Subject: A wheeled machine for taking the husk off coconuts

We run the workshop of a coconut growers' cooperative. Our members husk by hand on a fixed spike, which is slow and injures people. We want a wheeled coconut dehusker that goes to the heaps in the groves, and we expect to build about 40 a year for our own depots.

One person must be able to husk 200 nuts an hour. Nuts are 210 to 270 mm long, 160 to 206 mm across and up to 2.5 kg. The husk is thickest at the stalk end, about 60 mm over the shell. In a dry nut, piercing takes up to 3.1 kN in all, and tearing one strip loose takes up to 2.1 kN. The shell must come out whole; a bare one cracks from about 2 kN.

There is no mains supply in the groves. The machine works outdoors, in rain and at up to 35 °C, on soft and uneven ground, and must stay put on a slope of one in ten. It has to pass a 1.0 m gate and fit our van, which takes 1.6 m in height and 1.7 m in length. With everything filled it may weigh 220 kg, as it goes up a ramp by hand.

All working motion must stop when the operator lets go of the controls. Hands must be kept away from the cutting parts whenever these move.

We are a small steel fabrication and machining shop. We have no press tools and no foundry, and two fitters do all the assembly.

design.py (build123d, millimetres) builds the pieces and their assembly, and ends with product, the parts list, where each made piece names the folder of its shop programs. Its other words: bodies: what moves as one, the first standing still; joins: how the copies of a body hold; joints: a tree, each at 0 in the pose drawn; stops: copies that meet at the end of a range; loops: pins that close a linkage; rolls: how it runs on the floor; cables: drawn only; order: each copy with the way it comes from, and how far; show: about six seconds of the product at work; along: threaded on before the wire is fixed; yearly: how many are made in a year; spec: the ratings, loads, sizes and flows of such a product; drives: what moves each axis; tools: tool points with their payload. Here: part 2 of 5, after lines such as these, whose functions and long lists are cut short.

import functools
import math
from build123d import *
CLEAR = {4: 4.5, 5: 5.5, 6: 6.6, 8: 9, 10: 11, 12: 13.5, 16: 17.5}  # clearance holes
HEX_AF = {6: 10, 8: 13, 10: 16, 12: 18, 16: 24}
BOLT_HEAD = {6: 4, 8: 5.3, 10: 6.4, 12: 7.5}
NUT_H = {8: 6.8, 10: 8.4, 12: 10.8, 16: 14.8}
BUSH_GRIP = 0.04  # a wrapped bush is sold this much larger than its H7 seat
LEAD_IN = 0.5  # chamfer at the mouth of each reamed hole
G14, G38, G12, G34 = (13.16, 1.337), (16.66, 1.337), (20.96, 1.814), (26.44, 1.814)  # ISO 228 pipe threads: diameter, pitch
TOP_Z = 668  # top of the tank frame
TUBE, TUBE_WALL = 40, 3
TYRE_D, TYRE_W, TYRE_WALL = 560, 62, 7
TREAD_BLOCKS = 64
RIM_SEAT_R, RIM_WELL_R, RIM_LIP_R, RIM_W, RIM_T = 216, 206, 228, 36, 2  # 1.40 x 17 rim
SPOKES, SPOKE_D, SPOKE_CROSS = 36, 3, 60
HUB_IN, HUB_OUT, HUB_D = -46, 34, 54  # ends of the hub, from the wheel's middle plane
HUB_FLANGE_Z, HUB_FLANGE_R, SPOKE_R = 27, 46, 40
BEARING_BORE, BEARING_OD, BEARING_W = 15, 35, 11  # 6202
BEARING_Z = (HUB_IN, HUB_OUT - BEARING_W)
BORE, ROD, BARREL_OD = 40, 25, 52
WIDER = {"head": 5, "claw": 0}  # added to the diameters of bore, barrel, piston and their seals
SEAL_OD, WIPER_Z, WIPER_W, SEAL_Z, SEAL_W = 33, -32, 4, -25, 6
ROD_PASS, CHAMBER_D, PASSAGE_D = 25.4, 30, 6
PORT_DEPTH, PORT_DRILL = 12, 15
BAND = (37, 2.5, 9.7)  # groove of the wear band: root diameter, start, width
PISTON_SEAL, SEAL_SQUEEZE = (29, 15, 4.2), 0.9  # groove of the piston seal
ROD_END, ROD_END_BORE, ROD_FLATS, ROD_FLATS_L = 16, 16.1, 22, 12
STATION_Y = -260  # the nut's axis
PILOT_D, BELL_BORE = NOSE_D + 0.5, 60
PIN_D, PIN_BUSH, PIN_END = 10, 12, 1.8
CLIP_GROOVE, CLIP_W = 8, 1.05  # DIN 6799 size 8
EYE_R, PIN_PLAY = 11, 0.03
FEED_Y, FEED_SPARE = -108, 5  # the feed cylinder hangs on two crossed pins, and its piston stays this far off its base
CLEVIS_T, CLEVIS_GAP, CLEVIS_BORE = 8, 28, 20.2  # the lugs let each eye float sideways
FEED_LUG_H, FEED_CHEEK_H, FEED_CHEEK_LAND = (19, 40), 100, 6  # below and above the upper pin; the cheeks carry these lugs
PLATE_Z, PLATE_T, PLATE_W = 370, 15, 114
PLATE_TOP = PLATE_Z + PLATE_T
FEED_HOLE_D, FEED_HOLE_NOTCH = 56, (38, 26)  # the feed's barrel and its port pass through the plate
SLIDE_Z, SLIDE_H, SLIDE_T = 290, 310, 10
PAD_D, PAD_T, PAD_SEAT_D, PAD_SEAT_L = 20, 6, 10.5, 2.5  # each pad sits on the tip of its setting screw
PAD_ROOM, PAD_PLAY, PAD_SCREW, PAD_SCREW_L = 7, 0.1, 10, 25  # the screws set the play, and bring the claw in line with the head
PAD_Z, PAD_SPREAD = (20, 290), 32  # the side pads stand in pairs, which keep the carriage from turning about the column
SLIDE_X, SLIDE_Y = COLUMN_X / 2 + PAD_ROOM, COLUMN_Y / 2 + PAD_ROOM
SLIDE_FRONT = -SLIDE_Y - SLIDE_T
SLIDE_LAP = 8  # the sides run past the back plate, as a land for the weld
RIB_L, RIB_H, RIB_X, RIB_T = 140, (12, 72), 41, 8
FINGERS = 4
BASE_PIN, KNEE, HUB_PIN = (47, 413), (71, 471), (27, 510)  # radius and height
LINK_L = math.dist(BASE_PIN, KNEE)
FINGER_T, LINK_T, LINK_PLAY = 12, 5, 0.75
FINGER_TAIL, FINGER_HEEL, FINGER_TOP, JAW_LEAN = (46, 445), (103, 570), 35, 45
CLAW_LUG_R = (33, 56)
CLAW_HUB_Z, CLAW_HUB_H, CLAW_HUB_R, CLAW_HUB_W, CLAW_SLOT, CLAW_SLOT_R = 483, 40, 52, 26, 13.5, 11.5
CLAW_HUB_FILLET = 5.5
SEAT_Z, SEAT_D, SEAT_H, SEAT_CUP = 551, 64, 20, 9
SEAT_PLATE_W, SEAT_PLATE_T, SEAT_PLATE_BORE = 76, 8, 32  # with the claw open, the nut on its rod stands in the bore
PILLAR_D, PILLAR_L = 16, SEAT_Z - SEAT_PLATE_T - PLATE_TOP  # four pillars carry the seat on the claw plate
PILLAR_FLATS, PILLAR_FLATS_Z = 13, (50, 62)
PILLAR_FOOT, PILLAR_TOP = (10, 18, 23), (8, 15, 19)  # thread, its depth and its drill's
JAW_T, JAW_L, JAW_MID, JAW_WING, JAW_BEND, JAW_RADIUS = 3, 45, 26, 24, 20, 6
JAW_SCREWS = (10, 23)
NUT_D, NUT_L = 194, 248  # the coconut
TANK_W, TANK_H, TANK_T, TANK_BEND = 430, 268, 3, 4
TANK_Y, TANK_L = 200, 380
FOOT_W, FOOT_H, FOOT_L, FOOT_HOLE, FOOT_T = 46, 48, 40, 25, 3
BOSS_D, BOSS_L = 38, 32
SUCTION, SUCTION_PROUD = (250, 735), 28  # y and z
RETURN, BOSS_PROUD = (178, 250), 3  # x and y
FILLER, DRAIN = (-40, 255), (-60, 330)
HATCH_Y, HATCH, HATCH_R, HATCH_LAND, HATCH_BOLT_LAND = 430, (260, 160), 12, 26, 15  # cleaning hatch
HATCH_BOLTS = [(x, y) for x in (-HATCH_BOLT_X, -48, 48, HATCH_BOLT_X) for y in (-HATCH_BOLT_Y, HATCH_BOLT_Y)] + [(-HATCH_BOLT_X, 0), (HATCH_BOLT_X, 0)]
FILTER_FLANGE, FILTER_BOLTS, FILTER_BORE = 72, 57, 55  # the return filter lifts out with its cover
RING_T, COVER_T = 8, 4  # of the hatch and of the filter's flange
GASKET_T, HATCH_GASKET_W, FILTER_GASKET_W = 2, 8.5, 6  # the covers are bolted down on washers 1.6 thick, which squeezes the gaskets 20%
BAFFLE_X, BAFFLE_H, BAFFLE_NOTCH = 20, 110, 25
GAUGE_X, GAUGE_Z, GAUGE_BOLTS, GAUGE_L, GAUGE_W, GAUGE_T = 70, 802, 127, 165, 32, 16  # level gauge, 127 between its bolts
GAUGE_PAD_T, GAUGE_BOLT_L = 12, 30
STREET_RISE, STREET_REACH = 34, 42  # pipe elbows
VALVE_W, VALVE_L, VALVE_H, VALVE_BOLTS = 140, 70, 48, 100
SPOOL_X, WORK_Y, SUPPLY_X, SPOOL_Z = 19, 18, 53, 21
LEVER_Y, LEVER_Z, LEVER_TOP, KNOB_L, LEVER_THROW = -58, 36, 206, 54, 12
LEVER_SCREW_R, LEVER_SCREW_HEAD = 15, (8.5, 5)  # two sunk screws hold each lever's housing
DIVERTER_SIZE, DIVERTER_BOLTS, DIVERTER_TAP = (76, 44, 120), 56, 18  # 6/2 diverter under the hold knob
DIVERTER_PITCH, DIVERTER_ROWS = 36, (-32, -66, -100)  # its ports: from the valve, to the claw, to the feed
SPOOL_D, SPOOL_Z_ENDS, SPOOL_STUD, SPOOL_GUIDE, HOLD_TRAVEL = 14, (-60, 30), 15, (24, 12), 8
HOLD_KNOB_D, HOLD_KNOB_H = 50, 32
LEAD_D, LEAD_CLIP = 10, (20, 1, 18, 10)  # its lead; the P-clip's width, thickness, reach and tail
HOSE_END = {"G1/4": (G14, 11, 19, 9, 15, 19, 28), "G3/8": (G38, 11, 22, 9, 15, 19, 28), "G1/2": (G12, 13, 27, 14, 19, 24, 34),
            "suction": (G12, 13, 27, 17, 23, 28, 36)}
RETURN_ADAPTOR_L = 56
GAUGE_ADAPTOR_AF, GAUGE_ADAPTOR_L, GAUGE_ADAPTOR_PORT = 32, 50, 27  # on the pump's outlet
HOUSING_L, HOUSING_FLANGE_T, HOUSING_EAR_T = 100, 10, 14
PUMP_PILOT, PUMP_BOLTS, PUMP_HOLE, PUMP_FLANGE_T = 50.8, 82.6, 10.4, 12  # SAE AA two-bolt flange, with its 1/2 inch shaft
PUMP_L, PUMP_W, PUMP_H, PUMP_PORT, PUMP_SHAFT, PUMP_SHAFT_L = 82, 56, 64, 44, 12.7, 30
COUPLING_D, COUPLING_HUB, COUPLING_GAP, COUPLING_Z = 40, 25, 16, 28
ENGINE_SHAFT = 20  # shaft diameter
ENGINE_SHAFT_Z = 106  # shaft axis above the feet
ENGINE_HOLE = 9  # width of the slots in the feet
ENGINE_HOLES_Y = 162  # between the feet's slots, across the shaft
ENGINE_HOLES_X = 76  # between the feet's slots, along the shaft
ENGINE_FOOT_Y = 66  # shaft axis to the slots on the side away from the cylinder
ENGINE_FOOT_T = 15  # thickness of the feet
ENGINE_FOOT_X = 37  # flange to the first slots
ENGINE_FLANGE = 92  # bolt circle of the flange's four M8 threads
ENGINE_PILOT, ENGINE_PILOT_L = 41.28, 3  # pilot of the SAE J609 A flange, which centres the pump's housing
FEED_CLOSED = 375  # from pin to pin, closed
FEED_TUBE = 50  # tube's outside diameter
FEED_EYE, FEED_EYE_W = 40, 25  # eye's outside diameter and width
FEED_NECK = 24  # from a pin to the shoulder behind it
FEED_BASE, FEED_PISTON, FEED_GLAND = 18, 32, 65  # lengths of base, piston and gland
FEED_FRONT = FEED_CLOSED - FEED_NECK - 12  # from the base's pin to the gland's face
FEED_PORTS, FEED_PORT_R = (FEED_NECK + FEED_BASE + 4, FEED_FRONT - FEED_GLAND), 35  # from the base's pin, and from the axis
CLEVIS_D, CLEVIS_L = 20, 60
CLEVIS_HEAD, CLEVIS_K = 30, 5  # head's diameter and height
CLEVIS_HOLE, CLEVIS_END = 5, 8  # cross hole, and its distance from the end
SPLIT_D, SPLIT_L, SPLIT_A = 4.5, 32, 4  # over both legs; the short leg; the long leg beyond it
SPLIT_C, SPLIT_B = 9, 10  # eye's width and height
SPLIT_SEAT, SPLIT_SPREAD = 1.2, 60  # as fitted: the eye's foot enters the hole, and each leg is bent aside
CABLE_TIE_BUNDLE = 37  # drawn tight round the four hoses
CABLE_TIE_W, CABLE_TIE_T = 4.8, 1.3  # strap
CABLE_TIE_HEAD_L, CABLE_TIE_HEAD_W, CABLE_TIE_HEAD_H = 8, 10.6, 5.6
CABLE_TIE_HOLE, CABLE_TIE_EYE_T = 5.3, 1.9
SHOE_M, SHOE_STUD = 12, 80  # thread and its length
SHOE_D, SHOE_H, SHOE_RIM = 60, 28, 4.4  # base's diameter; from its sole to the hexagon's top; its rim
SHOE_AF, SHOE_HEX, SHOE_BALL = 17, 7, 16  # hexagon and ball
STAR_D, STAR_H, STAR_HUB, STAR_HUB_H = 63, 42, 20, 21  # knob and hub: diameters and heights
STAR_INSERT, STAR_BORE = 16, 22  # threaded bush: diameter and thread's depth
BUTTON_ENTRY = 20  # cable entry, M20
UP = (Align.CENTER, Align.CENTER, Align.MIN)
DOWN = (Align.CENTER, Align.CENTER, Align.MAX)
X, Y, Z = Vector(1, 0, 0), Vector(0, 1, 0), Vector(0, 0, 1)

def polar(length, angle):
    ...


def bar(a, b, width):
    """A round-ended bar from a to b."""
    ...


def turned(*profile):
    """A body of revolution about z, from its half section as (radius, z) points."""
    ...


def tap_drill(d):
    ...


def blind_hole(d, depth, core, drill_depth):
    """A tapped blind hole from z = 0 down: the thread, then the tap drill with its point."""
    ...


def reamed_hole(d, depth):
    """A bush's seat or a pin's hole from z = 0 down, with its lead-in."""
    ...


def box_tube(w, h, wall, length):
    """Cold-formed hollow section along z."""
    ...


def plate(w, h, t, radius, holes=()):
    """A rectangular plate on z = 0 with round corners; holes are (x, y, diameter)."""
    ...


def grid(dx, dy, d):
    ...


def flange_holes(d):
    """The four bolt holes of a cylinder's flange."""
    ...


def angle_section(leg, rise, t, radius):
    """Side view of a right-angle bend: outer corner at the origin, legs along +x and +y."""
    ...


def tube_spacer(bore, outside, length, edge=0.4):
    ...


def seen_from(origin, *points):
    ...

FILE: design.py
# ================================================================ carriage and claw
def make_claw_plate():
    """The origin is on the nut's axis; the feed cylinder passes through the rear half."""
    with BuildPart() as part:
        with BuildSketch():
            Circle(PLATE_W / 2)
            Rectangle(PLATE_W, SLIDE_FRONT - STATION_Y, align=(Align.CENTER, Align.MIN))
            Circle(PILOT_D / 2, mode=Mode.SUBTRACT)
            with Locations(*[(x, y) for x, y, _ in flange_holes(0)]):
                Circle(CLEAR[10] / 2, mode=Mode.SUBTRACT)
            with Locations((0, FEED_Y - STATION_Y)):
                Circle(FEED_HOLE_D / 2, mode=Mode.SUBTRACT)
                RectangleRounded(*FEED_HOLE_NOTCH, 5, align=(Align.MIN, Align.CENTER), mode=Mode.SUBTRACT)
        extrude(amount=PLATE_T)
    return part.part


PAD_HOLES = [(0, z - SLIDE_H / 2, PAD_SCREW) for z in PAD_Z]  # M10


def make_slide_front():
    return plate(PLATE_W, SLIDE_H, SLIDE_T, 6, PAD_HOLES)


def make_slide_back():
    return plate(2 * SLIDE_X, SLIDE_H, SLIDE_T, 0, PAD_HOLES)


SIDE_SHIFT = (SLIDE_T + SLIDE_LAP) / 2


def make_slide_side():
    return plate(2 * (SLIDE_Y + SIDE_SHIFT), SLIDE_H, SLIDE_T, 0, [(side * PAD_SPREAD / 2 - SIDE_SHIFT, y, d) for side in (-1, 1) for _, y, d in PAD_HOLES])


def make_rib():
    with BuildPart() as rib:
        with BuildSketch():
            Polygon((0, 0), (-RIB_L, 0), (-RIB_L, -RIB_H[0]), (0, -RIB_H[1]), align=None)
        extrude(amount=RIB_T)
    return rib.part


CLEVIS_W = CLEVIS_GAP + 2 * CLEVIS_T


def make_feed_cheek():
    """One of two brackets on the slide's front, in the side view; the origin is on the feed cylinder's axis, level with its upper pin."""
    front, back = -CLEVIS_W / 2 - FEED_CHEEK_LAND, SLIDE_FRONT - FEED_Y
    below, above = FEED_LUG_H
    with BuildPart() as cheek:
        with BuildSketch():
            Polygon((front, -below), (CLEVIS_W / 2 + FEED_CHEEK_LAND, -below), (back, above - FEED_CHEEK_H), (back, above), (front, above), align=None)
        extrude(amount=CLEVIS_T)
    return cheek.part


def make_feed_lug():
    """One of two lugs for the barrel's eye, between the cheeks; the origin is the pin."""
    with BuildPart() as lug:
        with BuildSketch():
            with Locations((0, -FEED_LUG_H[0])):
                Rectangle(2 * SLIDE_X, sum(FEED_LUG_H), align=(Align.CENTER, Align.MIN))
            Circle(CLEVIS_BORE / 2, mode=Mode.SUBTRACT)
        extrude(amount=CLEVIS_T)
    return lug.part


def make_wear_pad():
    """Its back lies on z = 0. With its screw three millimetres out, it slides from the end of the carriage."""
    r, seat = PAD_D / 2, PAD_SEAT_D / 2
    return turned((0, PAD_SEAT_L), (seat, PAD_SEAT_L), (seat, 0), (r - 0.5, 0), (r, 0.5), (r, PAD_T - 0.8), (r - 0.8, PAD_T), (0, PAD_T))


def make_claw_lug():
    """The origin is the link's lower pin."""
    foot = PLATE_TOP - BASE_PIN[1]
    with BuildPart() as lug:
        with BuildSketch():
            Circle(EYE_R + 1)
            Polygon((CLAW_LUG_R[0] - BASE_PIN[0], foot), (CLAW_LUG_R[1] - BASE_PIN[0], foot), (EYE_R + 1, 0), (-EYE_R - 1, 0), align=None)
        extrude(amount=FINGER_T)
        with Locations((0, 0, FINGER_T)):
            add(reamed_hole(PIN_BUSH, FINGER_T), mode=Mode.SUBTRACT)
    return lug.part


def make_claw_link():
    with BuildPart() as link:
        extrude(bar((0, 0), (LINK_L, 0), 2 * EYE_R), amount=LINK_T)
        with Locations((0, 0, LINK_T), (LINK_L, 0, LINK_T)):
            add(reamed_hole(PIN_D, LINK_T), mode=Mode.SUBTRACT)
    return link.part


def on_jaw_seat(along):
    """A point of the finger's slanted top, measured from its heel."""
    dr, dz = polar(along, 180 - JAW_LEAN)
    return FINGER_HEEL[0] + dr, FINGER_HEEL[1] + dz


JAW_TAP, JAW_DRILL = 10.5, 13


def make_finger():
    """The origin is the pin in the hub."""
    hub, knee, tail, heel, toe, root = seen_from(HUB_PIN, HUB_PIN, KNEE, FINGER_TAIL, FINGER_HEEL, on_jaw_seat(FINGER_TOP), (KNEE[0], HUB_PIN[1] - 10))
    with BuildPart() as finger:
        with BuildSketch():
            Polygon((knee[0] + 12, knee[1] - 2), heel, toe, (toe[0] - 9, toe[1] - 9), (knee[0] - 12, 15), (knee[0] - 12, knee[1]), align=None)
            add(bar(hub, root, 2 * EYE_R))
            add(bar(knee, tail, 16))
            with Locations(knee):
                Circle(EYE_R + 3)
        extrude(amount=FINGER_T)
        with Locations((*hub, FINGER_T), (*knee, FINGER_T)):
            add(reamed_hole(PIN_BUSH, FINGER_T), mode=Mode.SUBTRACT)
        for along in JAW_SCREWS:
            with Locations(Plane(origin=(*seen_from(HUB_PIN, on_jaw_seat(along))[0], FINGER_T / 2), z_dir=(*polar(1, 90 - JAW_LEAN), 0))):
                add(blind_hole(5, JAW_TAP, 4.2, JAW_DRILL), mode=Mode.SUBTRACT)
    return finger.part


JAW_SHOULDER = 29  # height of the gaps between the jaw's three teeth


def jaw_middle():
    with BuildSketch() as middle:
        Polygon((-JAW_MID / 2, 0), (JAW_MID / 2, 0), (JAW_MID / 2, JAW_SHOULDER), (0, JAW_L), (-JAW_MID / 2, JAW_SHOULDER), align=None)
        fillet(middle.vertices().sort_by(Axis.Y)[-1], 2)
        with Locations(*[(0, y) for y in JAW_SCREWS]):
            Circle(CLEAR[5] / 2, mode=Mode.SUBTRACT)
    return middle.sketch


def jaw_wing():
    with BuildSketch() as wing:
        Polygon((0, 0), (JAW_WING - 6, 0), (JAW_WING, 10), (JAW_WING, 22), (JAW_WING / 2, JAW_L - 7), (0, JAW_SHOULDER), align=None)
        fillet([v for v in wing.vertices() if v.X > 1], 2)
    return wing.sketch


def make_jaw():
    """Its middle lies on z = 0; two wings are bent up round the nut."""
    hinge = Axis((JAW_MID / 2, 0, JAW_T + JAW_RADIUS), (0, -1, 0))
    with BuildPart() as jaw:
        with BuildSketch(Plane.YZ.offset(JAW_MID / 2)):
            Rectangle(JAW_SHOULDER, JAW_T, align=Align.MIN)
        revolve(axis=hinge, revolution_arc=JAW_BEND)
        extrude(jaw_wing().translate((JAW_MID / 2, 0, 0)).rotate(hinge, JAW_BEND), amount=JAW_T)
        mirror(about=Plane.YZ)
        extrude(jaw_middle(), amount=JAW_T)
    return jaw.part


def claw_hub_outline():
    with BuildSketch() as cross:
        Rectangle(2 * CLAW_HUB_R, CLAW_HUB_W)
        Rectangle(CLAW_HUB_W, 2 * CLAW_HUB_R)
        with PolarLocations(CLAW_SLOT_R, FINGERS):
            Rectangle(CLAW_HUB_R, CLAW_SLOT, align=(Align.MIN, Align.CENTER), mode=Mode.SUBTRACT)
        fillet([v for v in cross.vertices() if math.hypot(v.X, v.Y) < CLAW_HUB_W], CLAW_HUB_FILLET)
    return cross.sketch


def make_claw_hub():
    with BuildPart() as hub:
        extrude(claw_hub_outline(), amount=CLAW_HUB_H)
        Hole(ROD_END_BORE / 2)
        with PolarLocations(HUB_PIN[0], FINGERS):
            with Locations(Location((0, -CLAW_HUB_W / 2, HUB_PIN[1] - CLAW_HUB_Z), (90, 0, 0))):
                add(reamed_hole(PIN_D, CLAW_HUB_W), mode=Mode.SUBTRACT)
    return hub.part


def make_seat_pillar():
    """It is the nut of one bolt of the claw's cylinder, and the seat's screw goes into its top."""
    r = PILLAR_D / 2
    with BuildPart() as pillar:
        add(turned((0, 0), (r - 0.4, 0), (r, 0.4), (r, PILLAR_L - 0.4), (r - 0.4, PILLAR_L), (0, PILLAR_L)))
        for end, (d, depth, drilled) in ((Rot(180, 0, 0), PILLAR_FOOT), (Pos(0, 0, PILLAR_L), PILLAR_TOP)):
            with Locations(end):
                add(blind_hole(d, depth, tap_drill(d), drilled), mode=Mode.SUBTRACT)
        with Locations(*[(side * (PILLAR_FLATS / 2 + 5), 0, PILLAR_FLATS_Z[0]) for side in (-1, 1)]):
            Box(10, 2 * PILLAR_D, PILLAR_FLATS_Z[1] - PILLAR_FLATS_Z[0], align=UP, mode=Mode.SUBTRACT)  # spanner flats
    return pillar.part


def make_seat_plate():
    return plate(SEAT_PLATE_W, SEAT_PLATE_W, SEAT_PLATE_T, PILLAR_D / 2, [(0, 0, SEAT_PLATE_BORE), *flange_holes(CLEAR[8])])


SEAT_HOLLOW = [(SEAT_D / 2 - 2, SEAT_H), (SEAT_D / 8, SEAT_H - SEAT_CUP), (0, SEAT_H - SEAT_CUP)]


def make_seat_cup():
    """A cup for the nut's tip end, welded on the seat's plate; the stalk end, where the husk is thickest, faces the blades."""
    return turned((0, 0), (SEAT_D / 2, 0), (SEAT_D / 2, SEAT_H - 0.5), (SEAT_D / 2 - 0.5, SEAT_H), *SEAT_HOLLOW)


# ================================================================ oil tank; the origin is under the middle of its front edge
TANK_WALL_H = TANK_H - TANK_T


def make_tank_shell():
    with BuildPart() as shell:
        with BuildSketch(Plane.YZ) as section:
            add(angle_section(TANK_L / 2, TANK_WALL_H, TANK_T, TANK_BEND))
            add(mirror(section.sketch_local, about=Plane.YZ.offset(TANK_L / 2), mode=Mode.PRIVATE))
        extrude(amount=TANK_W / 2, both=True)
        with Locations((DRAIN[0], DRAIN[1] - TANK_Y)):
            Cylinder(BOSS_D / 2 + 0.1, 4 * TANK_T, mode=Mode.SUBTRACT)
        with Locations(*[Plane.XZ * Pos(GAUGE_X, GAUGE_Z - TOP_Z + side * GAUGE_BOLTS / 2) for side in (-1, 1)]):
            Cylinder(CLEAR[10] / 2, 4 * TANK_T, mode=Mode.SUBTRACT)
    return shell.part


def tank_end(holes):
    """Fills the shell's section; the origin is the middle of its lower edge."""
    with BuildPart() as end:
        with BuildSketch() as outline:
            Rectangle(TANK_L - 2 * TANK_T, TANK_WALL_H - TANK_T, align=(Align.CENTER, Align.MIN))
            fillet(outline.vertices().group_by(Axis.Y)[0], TANK_BEND)
            for y, z in holes:
                with Locations((y - TANK_Y - TANK_L / 2, z - TOP_Z - TANK_T)):
                    Circle(BOSS_D / 2 + 0.1, mode=Mode.SUBTRACT)
        extrude(amount=TANK_T)
    return end.part


def make_tank_left_end():
    return tank_end([SUCTION])


def make_tank_right_end():
    return tank_end([])


TANK_MID = TANK_Y + TANK_L / 2


def make_tank_top():
    with BuildPart() as top:
        add(plate(TANK_W, TANK_L, TANK_T, 2, [(x, y - TANK_MID, d) for (x, y), d in ((RETURN, FILTER_BORE), (FILLER, BOSS_D + 0.2))]))
        with Locations((0, HATCH_Y - TANK_MID)):
            add(plate(*HATCH, TANK_T, HATCH_R), mode=Mode.SUBTRACT)
    return top.part


def make_baffle():
    """Its notched corners let the oil reach the drain."""
    with BuildPart() as baffle:
        with BuildSketch() as outline:
            Rectangle(TANK_L - 2 * TANK_T, BAFFLE_H, align=(Align.CENTER, Align.MIN))
            chamfer(outline.vertices().group_by(Axis.Y)[0], BAFFLE_NOTCH)
        extrude(amount=TANK_T)
    return baffle.part


def make_tank_foot():
    with BuildPart() as foot:
        with BuildSketch(Plane.YZ):
            add(angle_section(FOOT_L, FOOT_H, FOOT_T, TANK_BEND))
        extrude(amount=FOOT_W / 2, both=True)
        with Locations((0, FOOT_HOLE)):
            Hole(CLEAR[8] / 2)
    return foot.part


def make_tank_boss():
    return tube_spacer(G34[0], BOSS_D, BOSS_L)  # tapped G3/4 right through


def make_gauge_pad():
    return plate(GAUGE_W, GAUGE_L, GAUGE_PAD_T, 5, [(0, side * GAUGE_BOLTS / 2, 10) for side in (-1, 1)])  # M10


def hatch_plate(t, land, holes, opening):
    with BuildPart() as part:
        add(plate(HATCH[0] + 2 * land, HATCH[1] + 2 * land, t, HATCH_R + 2, holes))
        if opening:
            add(plate(*HATCH, t, HATCH_R), mode=Mode.SUBTRACT)
    return part.part


def make_hatch_ring():
    return hatch_plate(RING_T, HATCH_LAND, [(x, y, 6) for x, y in HATCH_BOLTS], True)  # M6; the tank's top closes the holes from below


def make_hatch_gasket():
    """It lies inside the bolts, whose washers locate it."""
    return hatch_plate(GASKET_T, HATCH_GASKET_W, [], True)


def make_hatch_cover():
    return hatch_plate(COVER_T, HATCH_LAND, [(x, y, CLEAR[6]) for x, y in HATCH_BOLTS], False)


def filter_plate(t, bore, hole):
    return plate(FILTER_FLANGE, FILTER_FLANGE, t, 7, [(0, 0, bore), *grid(FILTER_BOLTS, FILTER_BOLTS, hole)])


def make_filter_ring():
    return filter_plate(RING_T, FILTER_BORE, 6)  # M6; the tank's top closes the holes from below


def make_filter_gasket():
    return ring(FILTER_BORE, FILTER_BORE + 2 * FILTER_GASKET_W, GASKET_T)


def make_filter_cover():
    return filter_plate(COVER_T, BOSS_D + 0.2, CLEAR[6])


# ================================================================ standard parts
def hexagon(af, height):
    """A hexagon on z = 0 with its corners turned off."""
    corner = af / math.sqrt(3)
    edge = (corner - af / 2) * 0.8
    with BuildPart() as part:
        with BuildSketch():
            RegularPolygon(af / 2, 6, major_radius=False)
        extrude(amount=height)
        add(turned((0, 0), (af / 2 - 0.01, 0), (corner + 0.1, edge), (corner + 0.1, height - edge), (af / 2 - 0.01, height), (0, height)), mode=Mode.INTERSECT)
    return part.part


def shank(d, length):
    return turned((0, 0), (d / 2, 0), (d / 2, 0.6 - length), (d / 2 - 0.6, -length), (0, -length))


def socket(af, top, depth):
    with BuildPart() as part:
        with BuildSketch(Plane.XY.offset(top)):
            RegularPolygon(af / 2, 6, major_radius=False)
        extrude(amount=-depth)
    return part.part


def ring(bore, outside, length):
    return turned((bore / 2, 0), (outside / 2, 0), (outside / 2, length), (bore / 2, length))


def make_hex_bolt(d, length):
    with BuildPart() as bolt:
        add(hexagon(HEX_AF[d], BOLT_HEAD[d]))
        add(shank(d, length))
    return bolt.part


def make_nut(d, height=None, insert=False):
    with BuildPart() as nut:
        add(hexagon(HEX_AF[d], height or NUT_H[d]))
        if insert:
            with Locations((0, 0, NUT_H[d])):
                Cone(0.47 * HEX_AF[d], 0.4 * HEX_AF[d], 0.3 * d, align=UP)
        Hole(d / 2)
    return nut.part


def make_cap_screw(d, length):
    head, af = {4: (7, 3), 8: (13, 6), 10: (16, 8)}[d]
    with BuildPart() as screw:
        add(turned((0, 0), (head / 2, 0), (head / 2, 0.9 * d), (head / 2 - 0.09 * d, d), (0, d)))
        add(shank(d, length))
        add(socket(af, d, 0.55 * d), mode=Mode.SUBTRACT)
    return screw.part


def make_button_screw(d, length):
    head, height, af = {5: 9.5, 6: 10.5, 8: 14}[d], 0.55 * d, {5: 3, 6: 4, 8: 5}[d]
    with BuildPart() as screw:
        with BuildSketch(Plane.XZ):
            with BuildLine():
                Polyline((0.2 * head, height), (0, height), (0, 0), (head / 2, 0), (head / 2, 0.15 * height))
                RadiusArc((head / 2, 0.15 * height), (0.2 * head, height), -0.55 * head)
            make_face()
        revolve(axis=Axis.Z)
        add(shank(d, length))
        add(socket(af, height, 0.6 * height), mode=Mode.SUBTRACT)
    return screw.part


def make_set_screw(d, length):
    with BuildPart() as screw:
        add(shank(d, length))
        add(socket(d / 2, 0, 3), mode=Mode.SUBTRACT)
    return screw.part


SHOULDER_SCREW = {12: (35, 10, 16, 18, 8, 6), 10: (25, 8, 13, 16, 7, 5)}  # ISO 7379: shoulder length, thread, its length, head, its height, socket


def make_shoulder_screw(d):
    length, thread, stud, head, height, af = SHOULDER_SCREW[d]
    r, neck = d / 2 - 0.015, 0.39 * thread
    with BuildPart() as screw:
        add(turned((0, -stud), (thread / 2 - 0.8, -stud), (thread / 2, 0.8 - stud), (thread / 2, -3), (neck, -3), (neck, 0), (r - 0.3, 0), (r, 0.3), (r, length),
                   (head / 2, length), (head / 2, length + height - 0.7), (head / 2 - 0.7, length + height), (0, length + height)))
        add(socket(af, length + height, 0.6 * height), mode=Mode.SUBTRACT)
    return screw.part


def make_e_clip():
    with BuildPart() as clip:
        add(ring(CLIP_GROOVE, 2 * CLIP_GROOVE, 1))
        Box(CLIP_GROOVE, 0.85 * CLIP_GROOVE, 4, align=(Align.MIN, Align.CENTER, Align.CENTER), mode=Mode.SUBTRACT)
    return clip.part


def make_bush(bore, outside, length):
    with BuildPart() as bush:
        add(ring(bore, outside + BUSH_GRIP, length))
        chamfer(bush.edges().filter_by(GeomType.CIRCLE), 0.3)
    return bush.part


def make_o_ring(bore, cord):
    with BuildPart() as seal:
        Torus((bore + cord) / 2, cord / 2)
    return seal.part


def make_lip_seal(height):
    """U-cup at its free size: its heel is on z = 0, its lips open to +z and press on rod and groove."""
    r, w = ROD / 2, (SEAL_OD - ROD) / 2
    return turned(*[(r + u * w, v * height) for u, v in ((0.5, 0.55), (0.25, 1), (0.05, 1), (-0.09, 0.82), (0.05, 0.4), (0.05, 0), (0.95, 0), (0.95, 0.4), (1.09, 0.82), (0.95, 1), (0.75, 1))])


def make_piston_seal(which):
    """At its free size, about its own middle."""
    root, _, width = PISTON_SEAL
    with BuildPart() as seal:
        with BuildSketch(Plane.XZ):
            with Locations(((root + BORE) / 4 + WIDER[which] / 2, 0)):
                SlotOverall((BORE - root) / 2 + SEAL_SQUEEZE, width - 0.7)
        revolve(axis=Axis.Z)
    return seal.part


def make_wear_band(which):
    with BuildPart() as band:
        add(ring(BAND[0] + WIDER[which], BORE + WIDER[which] - 0.04, BAND[2] - 0.2))
        with Locations(((BORE + WIDER[which]) / 2, 0, BAND[2] / 2)):
            Box(8, 1.5, 2 * BAND[2], rotation=(30, 0, 0), mode=Mode.SUBTRACT)  # scarf cut
    return band.part


def make_key(width, length):
    with BuildPart() as key:
        with BuildSketch():
            SlotOverall(length, width)
        extrude(amount=width)
    return key.part


def make_clevis_pin():
    with BuildPart() as pin:
        add(turned((0, -CLEVIS_L), (CLEVIS_D / 2 - 1.6, -CLEVIS_L), (CLEVIS_D / 2, 4 - CLEVIS_L), (CLEVIS_D / 2, 0), (CLEVIS_HEAD / 2, 0), (CLEVIS_HEAD / 2, CLEVIS_K - 2),
                   (CLEVIS_HEAD / 2 - 2, CLEVIS_K), (0, CLEVIS_K)))
        with Locations(Location((0, 0, CLEVIS_END - CLEVIS_L), (90, 0, 0))):
            Cylinder(CLEVIS_HOLE / 2, 2 * CLEVIS_D, mode=Mode.SUBTRACT)
    return pin.part


def make_split_pin():
    """As fitted, with its legs bent apart behind the hole."""
    gap = 0.01 * SPLIT_D  # half the play between the legs
    r, h = (SPLIT_C - SPLIT_D) / 2 + gap, SPLIT_B - SPLIT_C / 2  # inside of the eye, and its centre
    r_foot = (h * h + gap * gap - r * r) / (2 * (r - gap))
    x, z = (r_foot + gap) * r / (r_foot + r), r_foot * h / (r_foot + r)
    with BuildPart() as pin:
        for side, length in ((1, SPLIT_L + SPLIT_A), (-1, SPLIT_L)):
            aside, down = polar(length - CLEVIS_D, side * SPLIT_SPREAD - 90)
            with BuildLine(Plane.XZ) as leg:
                FilletPolyline((0, 0), (0, -CLEVIS_D), (aside, down - CLEVIS_D), radius=4)
            with BuildSketch() as section:  # half-round wire, the flat inside
                Circle(SPLIT_D / 2)
                with Locations((side * (gap - SPLIT_D), 0)):
                    Rectangle(2 * SPLIT_D, 2 * SPLIT_D, mode=Mode.SUBTRACT)
            sweep(path=leg.wire())
        with BuildLine(Plane.XZ) as loop:
            foot = TangentArc((-gap, 0), (-x, z), tangent=(0, 1))
            eye = TangentArc((-x, z), (x, z), tangent=foot % 1)
            TangentArc((x, z), (gap, 0), tangent=eye % 1)
        sweep(section.sketch, path=loop.wire())
    return pin.part


SHOE_BALL_Z = 3 + SHOE_BALL / 2 - SHOE_H


def make_brake_screw():
    """The top of its hexagon lies on z = 0."""
    with BuildPart() as stud:
        Cylinder(SHOE_M / 2, SHOE_STUD, align=UP)
        chamfer(stud.edges().sort_by(Axis.Z)[-1], 1)
        add(socket(SHOE_AF, 0, SHOE_HEX))
        with Locations((0, 0, SHOE_BALL_Z)):
            Sphere(SHOE_BALL / 2)
            Cylinder(0.29 * SHOE_BALL, -SHOE_HEX - SHOE_BALL_Z, align=UP)
    return stud.part


def make_brake_shoe():
    top = SHOE_BALL_Z + 0.24 * SHOE_BALL  # the socket closes over the ball
    with BuildPart() as shoe:
        add(turned((0, -SHOE_H), (SHOE_D / 2, -SHOE_H), (SHOE_D / 2, SHOE_RIM - SHOE_H), (0.85 * SHOE_BALL, top - 0.2 * SHOE_BALL), (0.72 * SHOE_BALL, top), (0, top)))
        with Locations((0, 0, SHOE_BALL_Z)):
            Sphere(SHOE_BALL / 2 + 0.1, mode=Mode.SUBTRACT)
    return shoe.part


def make_star_knob():
    with BuildPart() as knob:
        with BuildSketch(Plane.XY.offset(STAR_HUB_H)) as star:
            Circle(STAR_D / 2)
            with PolarLocations(0.56 * STAR_D, 7):
                Circle(0.15 * STAR_D, mode=Mode.SUBTRACT)
            fillet(star.vertices(), 0.06 * STAR_D)
        extrude(amount=STAR_H - STAR_HUB_H)
        with Locations((0, 0, STAR_H - 0.9 * STAR_D)):
            Sphere(0.9 * STAR_D, mode=Mode.INTERSECT)  # domed top
        Cylinder(STAR_HUB / 2, STAR_HUB_H, align=UP)
        Cylinder(STAR_INSERT / 2, STAR_BORE + 1, align=UP, mode=Mode.SUBTRACT)
    return knob.part


def make_star_insert():
    with BuildPart() as insert:
        Cylinder(STAR_INSERT / 2, STAR_BORE + 1, align=UP)
        Cylinder(SHOE_M / 2, STAR_BORE, align=UP, mode=Mode.SUBTRACT)
    return insert.part


TIE_EYE = (-(CABLE_TIE_BUNDLE + CABLE_TIE_T + CABLE_TIE_HEAD_L) / 2, 0, -CABLE_TIE_BUNDLE / 2 - CABLE_TIE_HEAD_H - CABLE_TIE_HOLE)


def make_cable_tie():
    r = CABLE_TIE_BUNDLE / 2
    with BuildPart() as tie:
        with Locations((-r - CABLE_TIE_T / 2, 0, -r - CABLE_TIE_HEAD_H / 2)):
            Box(CABLE_TIE_HEAD_L, CABLE_TIE_HEAD_W, CABLE_TIE_HEAD_H)
            fillet(tie.edges().filter_by(Axis.Z), CABLE_TIE_HEAD_L / 5)
            fillet(tie.faces().sort_by(Axis.Z)[0].edges(), CABLE_TIE_T / 3)
            Box(CABLE_TIE_T * 2, CABLE_TIE_W + 0.6, CABLE_TIE_HEAD_H, mode=Mode.SUBTRACT)  # the slot for the tail
            Box(CABLE_TIE_T, CABLE_TIE_W, CABLE_TIE_HEAD_H)  # the tail, cut flush
        with BuildSketch(Plane.XZ):  # the strap leaves the head sideways and comes back down into it
            Circle(r + CABLE_TIE_T)
            with Locations((-(r + CABLE_TIE_T) / 2, -(r + CABLE_TIE_T) / 2)):
                Rectangle(r + CABLE_TIE_T, r + CABLE_TIE_T)
            Circle(r, mode=Mode.SUBTRACT)
            with Locations((-r / 2, -r / 2)):
                Rectangle(r, r, mode=Mode.SUBTRACT)
        extrude(amount=CABLE_TIE_W / 2, both=True)
        with BuildSketch(Plane(TIE_EYE, Y, X)):
            Circle(CABLE_TIE_HOLE)
            with Locations((0, CABLE_TIE_HOLE / 2 + 0.5)):
                Rectangle(1.4 * CABLE_TIE_HOLE, CABLE_TIE_HOLE + 1)
            Circle(CABLE_TIE_HOLE / 2, mode=Mode.SUBTRACT)
        extrude(amount=CABLE_TIE_EYE_T)
    return tie.part


def make_tube_plug():
    inside = TUBE - 2 * TUBE_WALL
    with BuildPart() as plug:
        add(plate(TUBE, TUBE, 5, 2 * TUBE_WALL))
        fillet(plug.faces().sort_by(Axis.Z)[-1].edges(), 2)
        with Locations((0, 0, -13)):
            add(box_tube(inside - 2.4, inside - 2.4, 1.6, 13))
        with Locations(*[(0, 0, -3 * (k + 1)) for k in range(4)]):
            add(box_tube(inside + 0.08, inside + 0.08, 1.6, 0.9))  # ribs, as they lie squeezed in the tube
    return plug.part


# ================================================================ motorcycle wheel; z is the axle, outward
def make_tyre():
    r, w = TYRE_D / 2, TYRE_W / 2
    with BuildPart() as tyre:
        with BuildSketch(Plane.XZ) as section:
            with BuildLine():
                outer = Spline((RIM_LIP_R, RIM_W / 2), (r - 30, w), (r - 10, w - 7), (r, 0), tangents=((0.4, 1), (0, -1)))
                inner = Spline((RIM_LIP_R + 3, RIM_W / 2 - TYRE_WALL + 1), (r - 30, w - TYRE_WALL), (r - TYRE_WALL - 3, 0), tangents=((0.4, 1), (0, -1)))
                Polyline(outer @ 0, (RIM_SEAT_R, RIM_W / 2), (RIM_SEAT_R, RIM_W / 2 - TYRE_WALL), inner @ 0)
                Line(outer @ 1, inner @ 1)
            make_face()
            with Locations((r - 0.5, 5), (r - 3.5, 14)):  # ribbed tread
                Rectangle(6, 2.5, mode=Mode.SUBTRACT)
            mirror(about=Plane.XZ)
        revolve(axis=Axis.Z)
        with PolarLocations(r - 11, TREAD_BLOCKS):  # shoulder blocks
            with Locations(*[Location((0, 0, side * (w - 5.5)), (0, side * 55, 0)) for side in (-1, 1)]):
                Box(17, 4, 7, mode=Mode.SUBTRACT)
    return tyre.part


@functools.cache
def spokes():
    """Laced crosswise from the two hub flanges to the rim's well, each with its nipple."""
    wires = []
    for k in range(SPOKES):
        angle = 360 * k / SPOKES
        end = Vector(*polar(RIM_WELL_R - 0.3, angle), 0)
        start = Vector(*polar(SPOKE_R, angle + SPOKE_CROSS * (-1) ** (k // 2)), (-1) ** k * (HUB_FLANGE_Z + 1.6 * (-1) ** (k // 2)))
        length = (end - start).length
        wires.append(Plane(origin=start, z_dir=end - start) * turned((0, 0), (SPOKE_D / 2, 0), (SPOKE_D / 2, length - 16), (SPOKE_D, length - 16), (SPOKE_D, length - 0.6), (0, length - 0.6)))
    return wires


def make_rim():
    half = [(RIM_WELL_R, 7), (RIM_SEAT_R, RIM_W / 2 - TYRE_WALL - 1), (RIM_SEAT_R, RIM_W / 2), (RIM_LIP_R - 1, RIM_W / 2), (RIM_LIP_R, RIM_W / 2 + 4), (RIM_LIP_R - 3, RIM_W / 2 + 4),
            (RIM_SEAT_R - RIM_T, RIM_W / 2 + RIM_T), (RIM_WELL_R - RIM_T, 9)]
    with BuildPart() as rim:
        add(turned(*half, *[(r, -z) for r, z in half[::-1]]))
        add(spokes())
    return rim.part

def make_wheel_hub():
    seat, waist = (BEARING_OD - 0.015) / 2, HUB_D / 2  # N7 seats: the turning outer rings are a press fit
    with BuildPart() as hub:
        add(turned((seat, HUB_IN), (waist - 3, HUB_IN), (waist + 5, -HUB_FLANGE_Z - 3), (HUB_FLANGE_R, -HUB_FLANGE_Z - 3), (HUB_FLANGE_R, 3 - HUB_FLANGE_Z), (waist, 10 - HUB_FLANGE_Z),
                   (waist, HUB_FLANGE_Z - 10), (HUB_FLANGE_R, HUB_FLANGE_Z - 3), (HUB_FLANGE_R, HUB_FLANGE_Z + 3), (waist, HUB_FLANGE_Z + 3), (waist - 3, HUB_OUT), (seat, HUB_OUT),
                   (seat, BEARING_Z[1]), (seat - 2.5, BEARING_Z[1]), (seat - 2.5, HUB_IN + BEARING_W), (seat, HUB_IN + BEARING_W)))
        add(spokes(), mode=Mode.SUBTRACT)
    return hub.part


# ================================================================ hydraulic fittings and units
def make_hose_end(port, rise, reach=0):
    """Stud adaptor, swivel nut and crimped ferrule. Straight and rise long, or swept through 90 degrees to end at x = reach."""
    (thread, _), stud, af, tube, hose, ferrule, grip = HOSE_END[port]
    nut_top, bore = 1.2 * af, tube - 3
    with BuildPart() as end:
        add(shank(thread, stud))
        add(hexagon(af, 0.35 * af))
        Cylinder(thread / 2, nut_top, align=UP)
        with Locations((0, 0, 0.45 * af)):
            add(hexagon(af, 0.75 * af))
        with BuildLine(Plane.XZ) as way:
            FilletPolyline((0, -stud), (0, rise), (reach, rise), radius=1.5 * tube) if reach else Line((0, -stud), (0, rise))
        with BuildSketch(Plane.XY.offset(-stud)):
            Circle(tube / 2)
        sweep(path=way.wire())
        with Locations(Location((reach, 0, rise), (0, 90 if reach else 0, 0))):
            add(turned((0, 0), (hose / 2 + 1, 0), (ferrule / 2, -2), (ferrule / 2, 3 - grip), (ferrule / 2 - 3, -grip), (0, -grip)))
        with BuildSketch(Plane.XY.offset(-stud)):
            Circle(bore / 2)
        sweep(path=way.wire(), mode=Mode.SUBTRACT)
    return end.part


def make_return_adaptor():
    """Bush and socket in one: G1/2 male below z = 0, G1/2 female at the top."""
    with BuildPart() as adaptor:
        add(shank(G12[0], 13))
        add(hexagon(32, 12))
        Cylinder(12, RETURN_ADAPTOR_L, align=UP)
        with Locations((0, 0, 18)):
            add(hexagon(30, 16))
        with Locations((0, 0, RETURN_ADAPTOR_L - 18)):
            add(hexagon(27, 18))
        Hole(6)
        with Locations((0, 0, RETURN_ADAPTOR_L)):
            Cylinder(G12[0] / 2, PORT_L, align=DOWN, mode=Mode.SUBTRACT)
    return adaptor.part


def make_gauge_adaptor():
    """G1/2 male below z = 0, G1/2 female at the top, and a G1/4 port in the flat toward +y."""
    with BuildPart() as adaptor:
        add(shank(G12[0], 13))
        add(hexagon(GAUGE_ADAPTOR_AF, GAUGE_ADAPTOR_L))
        Hole(4.5)
        with Locations((0, 0, GAUGE_ADAPTOR_L)):
            Cylinder(G12[0] / 2, PORT_L, align=DOWN, mode=Mode.SUBTRACT)
        with Locations(Plane(origin=(0, 0, GAUGE_ADAPTOR_PORT), z_dir=Y)):
            Cylinder(G14[0] / 2, GAUGE_ADAPTOR_AF, align=UP, mode=Mode.SUBTRACT)
    return adaptor.part


def feed_eye(x, way):
    """An eye of the feed cylinder on the x axis, with its pin along y and its neck that way."""
    with BuildPart() as eye:
        with Locations(Location((x, 0, 0), (90, 0, 0))):
            Cylinder(FEED_EYE / 2, FEED_EYE_W)
        with Locations((x + way * FEED_NECK / 2, 0, 0)):
            Box(FEED_NECK, FEED_EYE_W, 0.8 * FEED_EYE)
        with Locations(Location((x, 0, 0), (90, 0, 0))):
            Cylinder(CLEVIS_BORE / 2, FEED_EYE_W, mode=Mode.SUBTRACT)
    return eye.part


def make_feed_barrel():
    """The origin is the base's pin; the rod points to +x, and the ports face +z."""
    with BuildPart() as barrel:
        with Locations(Plane.YZ.offset(FEED_NECK)):
            Cylinder(FEED_TUBE / 2, FEED_FRONT - FEED_NECK, align=UP)
        chamfer(barrel.edges().filter_by(GeomType.CIRCLE), 2)
        with Locations(Plane.YZ.offset(FEED_FRONT - 10)):
            add(ring(FEED_TUBE - 2, FEED_TUBE + 2, 1.5), mode=Mode.SUBTRACT)  # the joint of the screwed gland
        with Locations(*[(x, 0, FEED_PORT_R) for x in FEED_PORTS]):
            Cylinder(G14[0] / 2 + 4, FEED_PORT_R, align=DOWN)
            Cylinder(G14[0] / 2, PORT_DEPTH, align=DOWN, mode=Mode.SUBTRACT)
            Cylinder(PASSAGE_D / 2, FEED_PORT_R, align=DOWN, mode=Mode.SUBTRACT)
        with Locations(Plane.YZ.offset(FEED_NECK + FEED_BASE)):
            Cylinder(BORE / 2, FEED_FRONT - FEED_GLAND - FEED_NECK - FEED_BASE, align=UP, mode=Mode.SUBTRACT)
            Cylinder(ROD / 2 + 0.05, FEED_FRONT, align=UP, mode=Mode.SUBTRACT)
        add(feed_eye(0, 1))
    return barrel.part


def make_feed_rod():
    """With its piston, where it lies in the closed barrel."""
    tail = FEED_NECK + FEED_BASE
    with BuildPart() as rod:
        with Locations(Plane.YZ.offset(tail)):
            Cylinder(BORE / 2 - 0.05, FEED_PISTON, align=UP)
            Cylinder(ROD / 2, FEED_CLOSED - FEED_NECK + 2 - tail, align=UP)
        add(feed_eye(FEED_CLOSED, -1))
    return rod.part


def make_street_elbow():
    """Malleable elbow: G3/4 male below z = 0, G1/2 female toward +x."""
    with BuildPart() as elbow:
        add(shank(G34[0], 13))
        with BuildLine(Plane.XZ) as way:
            FilletPolyline((0, 0), (0, STREET_RISE), (STREET_REACH, STREET_RISE), radius=24)
        with BuildSketch():
            Circle(16.5)
        sweep(path=way.wire())
        Cylinder(18.5, 7, align=UP)
        with Locations(Location((STREET_REACH, 0, STREET_RISE), (0, 90, 0))):
            Cylinder(19, 9, align=DOWN)
            Cylinder(G12[0] / 2, 15, align=DOWN, mode=Mode.SUBTRACT)
        with BuildSketch():
            Circle(9)
        sweep(path=way.wire(), mode=Mode.SUBTRACT)
        Cylinder(9, 13, align=DOWN, mode=Mode.SUBTRACT)
    return elbow.part


def make_screw_in_can(d, length, mesh):
    """Strainer, filter or breather on a G3/4 stud, open over the length mesh at its far end."""
    with BuildPart() as can:
        add(shank(G34[0], 13))
        add(hexagon(32, 10))
        add(turned((0, 10), (d / 2, 10), (d / 2, 16), (d / 2 - 1, 16), (d / 2 - 1, length - 6), (d / 2, length - 6), (d / 2, length - 2), (d / 2 - 2, length), (0, length)))
        add(turned((0, -13), (9, -13), (9, 13), (d / 2 - 4, 13), (d / 2 - 4, length - 3), (0, length - 3)), mode=Mode.SUBTRACT)
        with Locations((0, 0, length - mesh / 2 - 9)):
            with PolarLocations(d / 2 - 2.5, 8):
                Box(6, 1.5, mesh, mode=Mode.SUBTRACT)  # slits for the mesh
    return can.part


def make_drain_plug():
    with BuildPart() as plug:
        add(shank(G34[0], 16))
        Cylinder(16, 4, align=UP)
        add(socket(12, 4, 9), mode=Mode.SUBTRACT)
    return plug.part


GLASS_WINDOW = (15, 92)
GLASS_FLANGE = (21, 98, 3)  # clamped between the housing and the tank


def make_level_glass():
    with BuildPart() as glass:
        add(plate(*GLASS_WINDOW, GAUGE_T, 2))
        add(plate(*GLASS_FLANGE, 2))
    return glass.part


def make_level_gauge():
    glass = make_level_glass()
    with BuildPart() as gauge:
        add(plate(GAUGE_W, GAUGE_L, GAUGE_T, 6, [(0, side * GAUGE_BOLTS / 2, 10.4) for side in (-1, 1)]))
        fillet(gauge.faces().sort_by(Axis.Z)[-1].outer_wire().edges(), 3)
        add(glass, mode=Mode.SUBTRACT)
    return gauge.part


def make_banjo_bolt(d, length, af):
    with BuildPart() as bolt:
        add(hexagon(af, 0.35 * af))
        add(shank(d, length))
        with Locations((0, 0, -4)):
            Cylinder(d / 4, length, align=DOWN, mode=Mode.SUBTRACT)
    return bolt.part


WORK_PORTS = [(sx * SPOOL_X, sy * WORK_Y) for sx in (-1, 1) for sy in (-1, 1)]
SUPPLY_PORTS = [(side * SUPPLY_X, 0) for side in (-1, 1)]
PORT_L = 14


def make_valve_body():
    """Monoblock with two spools; the inlet and its relief valve are on the left."""
    with BuildPart() as body:
        Box(VALVE_W - 10, VALVE_L, VALVE_H - 6, align=UP)
        fillet(body.edges().filter_by(Axis.Z), 6)
        with Locations(*WORK_PORTS):
            Cylinder(15, VALVE_H, align=UP)
        with Locations(*SUPPLY_PORTS):
            Cylinder(17, VALVE_H, align=UP)
        for side in (-1, 1):
            with Locations(Plane(origin=(side * (VALVE_W / 2 - 5), 0, SPOOL_Z + 4), z_dir=side * X)):
                add(hexagon(24, 12))  # plugs of the side ports
            with Locations(Plane(origin=(side * SPOOL_X, VALVE_L / 2, SPOOL_Z), z_dir=Y)):
                Cylinder(16, 38, align=UP)  # caps of the centring springs
        with Locations(Plane(origin=(-SUPPLY_X, -VALVE_L / 2, SPOOL_Z), z_dir=-Y)):
            add(hexagon(22, 14))  # relief valve
            Cylinder(8, 34, align=UP)
        for places, (d, _) in ((WORK_PORTS, G38), (SUPPLY_PORTS, G12)):
            with Locations(*[(x, y, VALVE_H) for x, y in places]):
                Cylinder(d / 2, PORT_L, align=DOWN, mode=Mode.SUBTRACT)
        with Locations(*[(side * VALVE_BOLTS / 2, 0) for side in (-1, 1)]):
            Cylinder(4, 16, align=UP, mode=Mode.SUBTRACT)
    return body.part


HOUSING_DEPTH = -LEVER_Y - VALVE_L / 2
LEVER_SCREWS = [Plane(origin=(x, LEVER_SCREW_HEAD[1] - HOUSING_DEPTH, SPOOL_Z - LEVER_Z + z), z_dir=-Y).location for x, z in (polar(LEVER_SCREW_R, a) for a in (50, 230))]


def make_lever_housing():
    """On the valve's front; the origin is the lever's pivot."""
    depth = HOUSING_DEPTH
    with BuildPart() as housing:
        with Locations(Plane(origin=(0, depth, SPOOL_Z - LEVER_Z), z_dir=-Y)):
            add(turned((0, 0), (SPOOL_X - 0.5, 0), (SPOOL_X - 0.5, 2 * depth - 2), (SPOOL_X - 2.5, 2 * depth), (0, 2 * depth)))
        with Locations((0, 0, -10)):
            add(plate(2 * SPOOL_X - 6, 36, 18, 5))
        with Locations((0, 0, -8)):
            Box(10.4, 22, 20, align=UP, mode=Mode.SUBTRACT)
        Cylinder(3, 12, rotation=(0, 90, 0))
        with Locations(*LEVER_SCREWS):
            Cylinder(LEVER_SCREW_HEAD[0] / 2 + 0.25, 2 * LEVER_SCREW_HEAD[1], align=UP, mode=Mode.SUBTRACT)
    return housing.part


def make_lever_screw():
    """The head of an M5 screw of the valve."""
    d, height = LEVER_SCREW_HEAD
    with BuildPart() as screw:
        add(turned((0, 0), (d / 2, 0), (d / 2, height - 0.5), (d / 2 - 0.5, height), (0, height)))
        add(socket(4, height, 3), mode=Mode.SUBTRACT)
    return screw.part


def make_lever_boot():
    with BuildPart() as boot:
        for k in range(3):
            with Locations((0, 0, 8 + 8 * k)):
                add(plate(34 - 2 * k, 38 - 2 * k, 5, 6))
                add(plate(28 - 2 * k, 32 - 2 * k, 8, 5))
        Box(11, 25, 80, mode=Mode.SUBTRACT)
    return boot.part


def make_lever():
    with BuildPart() as lever:
        Cylinder(7, 10, rotation=(0, 90, 0))
        add(turned((0, 0), (4.5, 0), (4.5, 36), (10, 37), (10, 58), (5, 70), (5, LEVER_TOP - LEVER_Z + 20), (0, LEVER_TOP - LEVER_Z + 20)))
        Cylinder(3.05, 12, rotation=(0, 90, 0), mode=Mode.SUBTRACT)
        with Locations(Plane(origin=(0, -10, 48), z_dir=Y)):
            Cylinder(4, 8, align=UP, mode=Mode.SUBTRACT)  # second seat for the rod
    return lever.part


def make_lever_knob():
    with BuildPart() as knob:
        add(turned((5, 0), (7.5, 0), (12, KNOB_L), (0, KNOB_L), (0, 20), (5, 20)))
        fillet(knob.edges().group_by(Axis.Z)[-1], 4)
    return knob.part


DIVERTER_PORTS = [(side * DIVERTER_PITCH / 2, -DIVERTER_SIZE[1] / 2, z) for z in DIVERTER_ROWS for side in (-1, 1)]


def make_diverter():
    """The origin is the middle of its top face. Its spring holds the spool up, where the feed's ports are shut."""
    w, depth, h = DIVERTER_SIZE
    with BuildPart() as body:
        with Locations((0, 0, -h)):
            add(plate(w, depth, h, 5))
            Cylinder(16, 30, align=DOWN)  # cap of the return spring
        Cylinder(SPOOL_GUIDE[0] / 2, SPOOL_GUIDE[1], align=UP)
        with Locations((0, 0, SPOOL_Z_ENDS[0] - HOLD_TRAVEL)):
            Cylinder(SPOOL_D / 2 + 0.05, h, align=UP, mode=Mode.SUBTRACT)
        with Locations(*[Plane(origin=port, z_dir=-Y) for port in DIVERTER_PORTS]):
            Cylinder(G14[0] / 2, PORT_DEPTH, align=DOWN, mode=Mode.SUBTRACT)
        with Locations(*[(side * DIVERTER_BOLTS / 2, 0) for side in (-1, 1)]):
            Cylinder(4, DIVERTER_TAP, align=DOWN, mode=Mode.SUBTRACT)
    return body.part


def make_diverter_spool():
    foot, top = SPOOL_Z_ENDS
    return turned((0, foot), (SPOOL_D / 2, foot), (SPOOL_D / 2, top), (5, top), (5, top + SPOOL_STUD - 1), (4, top + SPOOL_STUD), (0, top + SPOOL_STUD))


def make_hold_knob():
    """A mushroom knob for the palm."""
    r, neck = HOLD_KNOB_D / 2, HOLD_KNOB_H - 14
    with BuildPart() as knob:
        add(turned((5, 0), (9, 0), (10, neck - 6), (r, neck), (r, HOLD_KNOB_H), (0, HOLD_KNOB_H), (0, SPOOL_STUD + 3), (5, SPOOL_STUD + 3)))
        fillet(knob.edges().group_by(Axis.Z)[-1], 11)
    return knob.part


DIAL_D, DIAL_Z = 50, (12, 38)


def make_pressure_gauge():
    with BuildPart() as gauge:
        add(shank(G14[0], 11))
        add(hexagon(17, DIAL_Z[0]))
        add(turned((0, DIAL_Z[0]), (DIAL_D / 2 - 2, DIAL_Z[0]), (DIAL_D / 2, DIAL_Z[0] + 2), (DIAL_D / 2, DIAL_Z[1]), (DIAL_D / 2 - 2, DIAL_Z[1]), (DIAL_D / 2 - 2, DIAL_Z[1] - 5), (0, DIAL_Z[1] - 5)))
    return gauge.part


def make_gauge_dial():
    with BuildPart() as dial:
        Cylinder(DIAL_D / 2 - 2, 1, align=UP)
        with Locations((0, 0, 1)):
            with PolarLocations(DIAL_D / 2 - 6, 11, start_angle=-45, angular_range=270, endpoint=True):
                Box(5, 0.8, 0.6, mode=Mode.SUBTRACT)
            Box(DIAL_D / 2 - 7, 1.4, 1, rotation=(0, 0, 225), align=(Align.MIN, Align.CENTER, Align.MIN))
    return dial.part


def pump_flange():
    """SAE AA two-bolt flange."""
    with BuildSketch() as outline:
        Circle(PUMP_PILOT / 2 + 11)
        SlotCenterToCenter(PUMP_BOLTS, 24)
    return outline.sketch


def make_pump_housing():
    with BuildPart() as housing:
        Cylinder(62, HOUSING_FLANGE_T, align=UP)
        Cylinder(PUMP_PILOT / 2 + 10, HOUSING_L, align=UP)
        with BuildSketch(Plane.XY.offset(HOUSING_L)):
            add(pump_flange())
        extrude(amount=-HOUSING_EAR_T)
        engine, pump, room = ENGINE_PILOT / 2 + 0.02, PUMP_PILOT / 2 + 0.02, PUMP_PILOT / 2 + 5  # both pilots' bores are cut in one chucking
        add(turned((0, 0), (engine + LEAD_IN, 0), (engine, LEAD_IN), (engine, HOUSING_FLANGE_T - 3), (room, HOUSING_FLANGE_T), (room, HOUSING_L - HOUSING_EAR_T),
                   (pump, HOUSING_L - HOUSING_EAR_T), (pump, HOUSING_L - LEAD_IN), (pump + LEAD_IN, HOUSING_L), (0, HOUSING_L)), mode=Mode.SUBTRACT)
        with PolarLocations(ENGINE_FLANGE / 2, 4, start_angle=45):
            Cylinder(CLEAR[8] / 2, HOUSING_FLANGE_T, align=UP, mode=Mode.SUBTRACT)
        with Locations(*[(side * PUMP_BOLTS / 2, 0, HOUSING_L) for side in (-1, 1)]):
            Cylinder(5, HOUSING_EAR_T, align=DOWN, mode=Mode.SUBTRACT)
    return housing.part


def make_pump():
    with BuildPart() as pump:
        extrude(pump_flange(), amount=PUMP_FLANGE_T)
        Cylinder(PUMP_PILOT / 2, 4, align=DOWN)
        add(plate(PUMP_W, PUMP_H, PUMP_L - 12, 12))
        with Locations((0, 0, PUMP_L - 12)):
            add(plate(PUMP_W - 2, PUMP_H - 2, 12, 11))  # cover
        with Locations(*[(x, y, PUMP_L) for x, y, _ in grid(PUMP_W - 20, PUMP_H - 20, 0)]):
            add(hexagon(10, 4))
        with Locations(*[(side * PUMP_BOLTS / 2, 0) for side in (-1, 1)]):
            Hole(PUMP_HOLE / 2)
        with Locations(*[Plane(origin=(0, side * PUMP_H / 2, PUMP_PORT), z_dir=side * Y) for side in (-1, 1)]):
            Cylinder(G12[0] / 2, PORT_L + 1, align=DOWN, mode=Mode.SUBTRACT)
        Cylinder(PUMP_SHAFT / 2 + 0.05, 2 * PUMP_PORT, mode=Mode.SUBTRACT)
    return pump.part


PUMP_KEY, PUMP_KEY_L = 3.2, 19  # 1/8 x 3/4 inch; both keys stand half in their shafts
PUMP_KEY_Z = 2 + PUMP_KEY_L / 2 - PUMP_SHAFT_L


def make_pump_shaft():
    with BuildPart() as shaft:
        with Locations((0, 0, -PUMP_SHAFT_L)):
            Cylinder(PUMP_SHAFT / 2, PUMP_SHAFT_L + PUMP_PORT - 0.2, align=UP)
        with Locations(Plane(origin=(0, (PUMP_SHAFT - PUMP_KEY) / 2, PUMP_KEY_Z), x_dir=Z, z_dir=Y)):
            add(make_key(PUMP_KEY, PUMP_KEY_L), mode=Mode.SUBTRACT)
    return shaft.part


JAW_ANGLE = 36


def sector(inner, outer, height, angle):
    with BuildPart() as part:
        with BuildSketch(Plane.XZ.rotated((0, 0, -angle / 2))):
            with Locations((inner, 0)):
                Rectangle(outer - inner, height, align=Align.MIN)
        revolve(axis=Axis.Z, revolution_arc=angle)
    return part.part


def make_coupling_hub(bore, key):
    """Its set screw bears on the shaft, opposite the key."""
    with BuildPart() as hub:
        add(ring(bore, COUPLING_D, COUPLING_HUB))
        with Locations((0, 0, COUPLING_HUB)):
            with PolarLocations(0, 3):
                add(sector(10.5, COUPLING_D / 2, COUPLING_GAP - 2, JAW_ANGLE))
        Box(key, (bore + key) / 2 + 0.3, COUPLING_HUB, align=(Align.CENTER, Align.MIN, Align.MIN), mode=Mode.SUBTRACT)
        with Locations(Plane(origin=(0, 0, COUPLING_HUB / 2), z_dir=-Y)):
            Cylinder(2.5, COUPLING_D, align=UP, mode=Mode.SUBTRACT)
    return hub.part


def make_coupling_star():
    with BuildPart() as star:
        add(ring(10, 20.6, COUPLING_GAP))
        with PolarLocations(0, 6, start_angle=30):
            add(sector(9, COUPLING_D / 2, COUPLING_GAP, 60 - JAW_ANGLE))
    return star.part


def make_cable_gland():
    with BuildPart() as gland:
        add(shank(BUTTON_ENTRY, 8))
        add(hexagon(24, 5))
        add(turned((0, 5), (11.5, 5), (11.5, 20), (8, 27), (0, 27)))
        Hole(LEAD_D / 2 + 0.1)
    return gland.part


def make_lead_clip():
    """Drawn closed, round its bolt at the origin; the lead runs along y."""
    width, t, reach, tail = LEAD_CLIP
    with BuildPart() as clip:
        with BuildSketch(Plane.XZ):
            with Locations((-tail, 0)):
                Rectangle(tail + reach, 2 * t, align=Align.MIN)
            with Locations((reach, LEAD_D / 2 + t)):
                Circle(LEAD_D / 2 + t)
                Circle(LEAD_D / 2 + 0.1, mode=Mode.SUBTRACT)
        extrude(amount=width / 2, both=True)
        fillet(clip.edges().filter_by(Axis.Z).group_by(Axis.X)[0], 0.4 * width)
        Hole(4.2)
    return clip.part


def make_coconut():
    with BuildPart() as nut:
        with BuildSketch(Plane.XZ):
            with BuildLine():
                EllipticalCenterArc((0, 0), NUT_D / 2, NUT_L / 2, start_angle=270, arc_size=90)
                Spline((NUT_D / 2, 0), (0.4 * NUT_D, 0.3 * NUT_L), (0.22 * NUT_D, 0.445 * NUT_L), (0, NUT_L / 2 + 2), tangents=((0, 1), (-1, 0.25)))
                Line((0, NUT_L / 2 + 2), (0, -NUT_L / 2))
            make_face()
        revolve(axis=Axis.Z)
    return nut.part


def make_engine_block():
    up = Plane(origin=(-65, 0, ENGINE_SHAFT_Z), x_dir=(1, 0, 0), z_dir=(0, math.cos(math.radians(25)), math.sin(math.radians(25))))  # along the cylinder
    with BuildPart() as engine:
        with Locations((-67, 0, 14)):
            Box(120, 150, 170, align=(Align.CENTER, Align.CENTER, Align.MIN))  # crankcase
        fillet(engine.edges().filter_by(Axis.X), 18)
        with Locations((-67, -48, 14)):
            Box(120, 30, 38, align=(Align.CENTER, Align.MAX, Align.MIN), mode=Mode.SUBTRACT)  # room for the bolts
        with BuildSketch():  # feet
            with Locations((-ENGINE_FOOT_X - ENGINE_HOLES_X / 2, ENGINE_HOLES_Y / 2 - ENGINE_FOOT_Y)):
                Rectangle(ENGINE_HOLES_X + 28, ENGINE_HOLES_Y + 30)
                with GridLocations(ENGINE_HOLES_X, ENGINE_HOLES_Y, 2, 2):
                    SlotOverall(ENGINE_HOLE + 5, ENGINE_HOLE, rotation=90, mode=Mode.SUBTRACT)
        extrude(amount=ENGINE_FOOT_T)
        with Locations(up.location):
            Cylinder(42, 145, align=(Align.CENTER, Align.CENTER, Align.MIN))
            with Locations(*[(0, 0, 84 + 8 * k) for k in range(8)]):
                Box(106, 104, 2.5)  # cooling fins
            with Locations((0, 0, 157)):
                Box(100, 92, 28)  # head
            with Locations((0, 0, 184)):
                Box(86, 66, 27)  # valve cover
        with Locations((-45, 150, 180), (-105, 135, 180)):
            Cylinder(15, 55, align=(Align.CENTER, Align.CENTER, Align.MIN))  # exhaust pipe, inlet pipe
        with Locations((-52, 172, 275)):
            Box(94, 120, 90)  # silencer
        fillet(engine.faces().sort_by(Axis.Z)[-1].edges(), 12)
        with Locations(*[(-5, 172, 250 + 12 * k) for k in range(5)]):
            Box(6, 80, 5, mode=Mode.SUBTRACT)  # louvres of the heat shield
        with Locations((-35, -45, 170), (-35, 45, 170), (-110, -45, 170), (-110, 45, 170)):
            Box(20, 25, 62, align=(Align.CENTER, Align.CENTER, Align.MIN))  # tank brackets
        with Locations(Location((-8, 0, ENGINE_SHAFT_Z), (0, 90, 0))):
            Cylinder(62, 8, align=(Align.CENTER, Align.CENTER, Align.MIN))  # flange
            Cylinder(ENGINE_PILOT / 2, 8 + ENGINE_PILOT_L, align=(Align.CENTER, Align.CENTER, Align.MIN))
            with PolarLocations(ENGINE_FLANGE / 2, 4, start_angle=45):
                Cylinder(4, 20, mode=Mode.SUBTRACT)
            Cylinder(ENGINE_SHAFT / 2 + 0.1, 60, mode=Mode.SUBTRACT)
        with Locations(Location((-40, -65, 72), (60, 0, 0))):
            Cylinder(13, 45, align=(Align.CENTER, Align.CENTER, Align.MIN))  # oil filler
    return engine.part
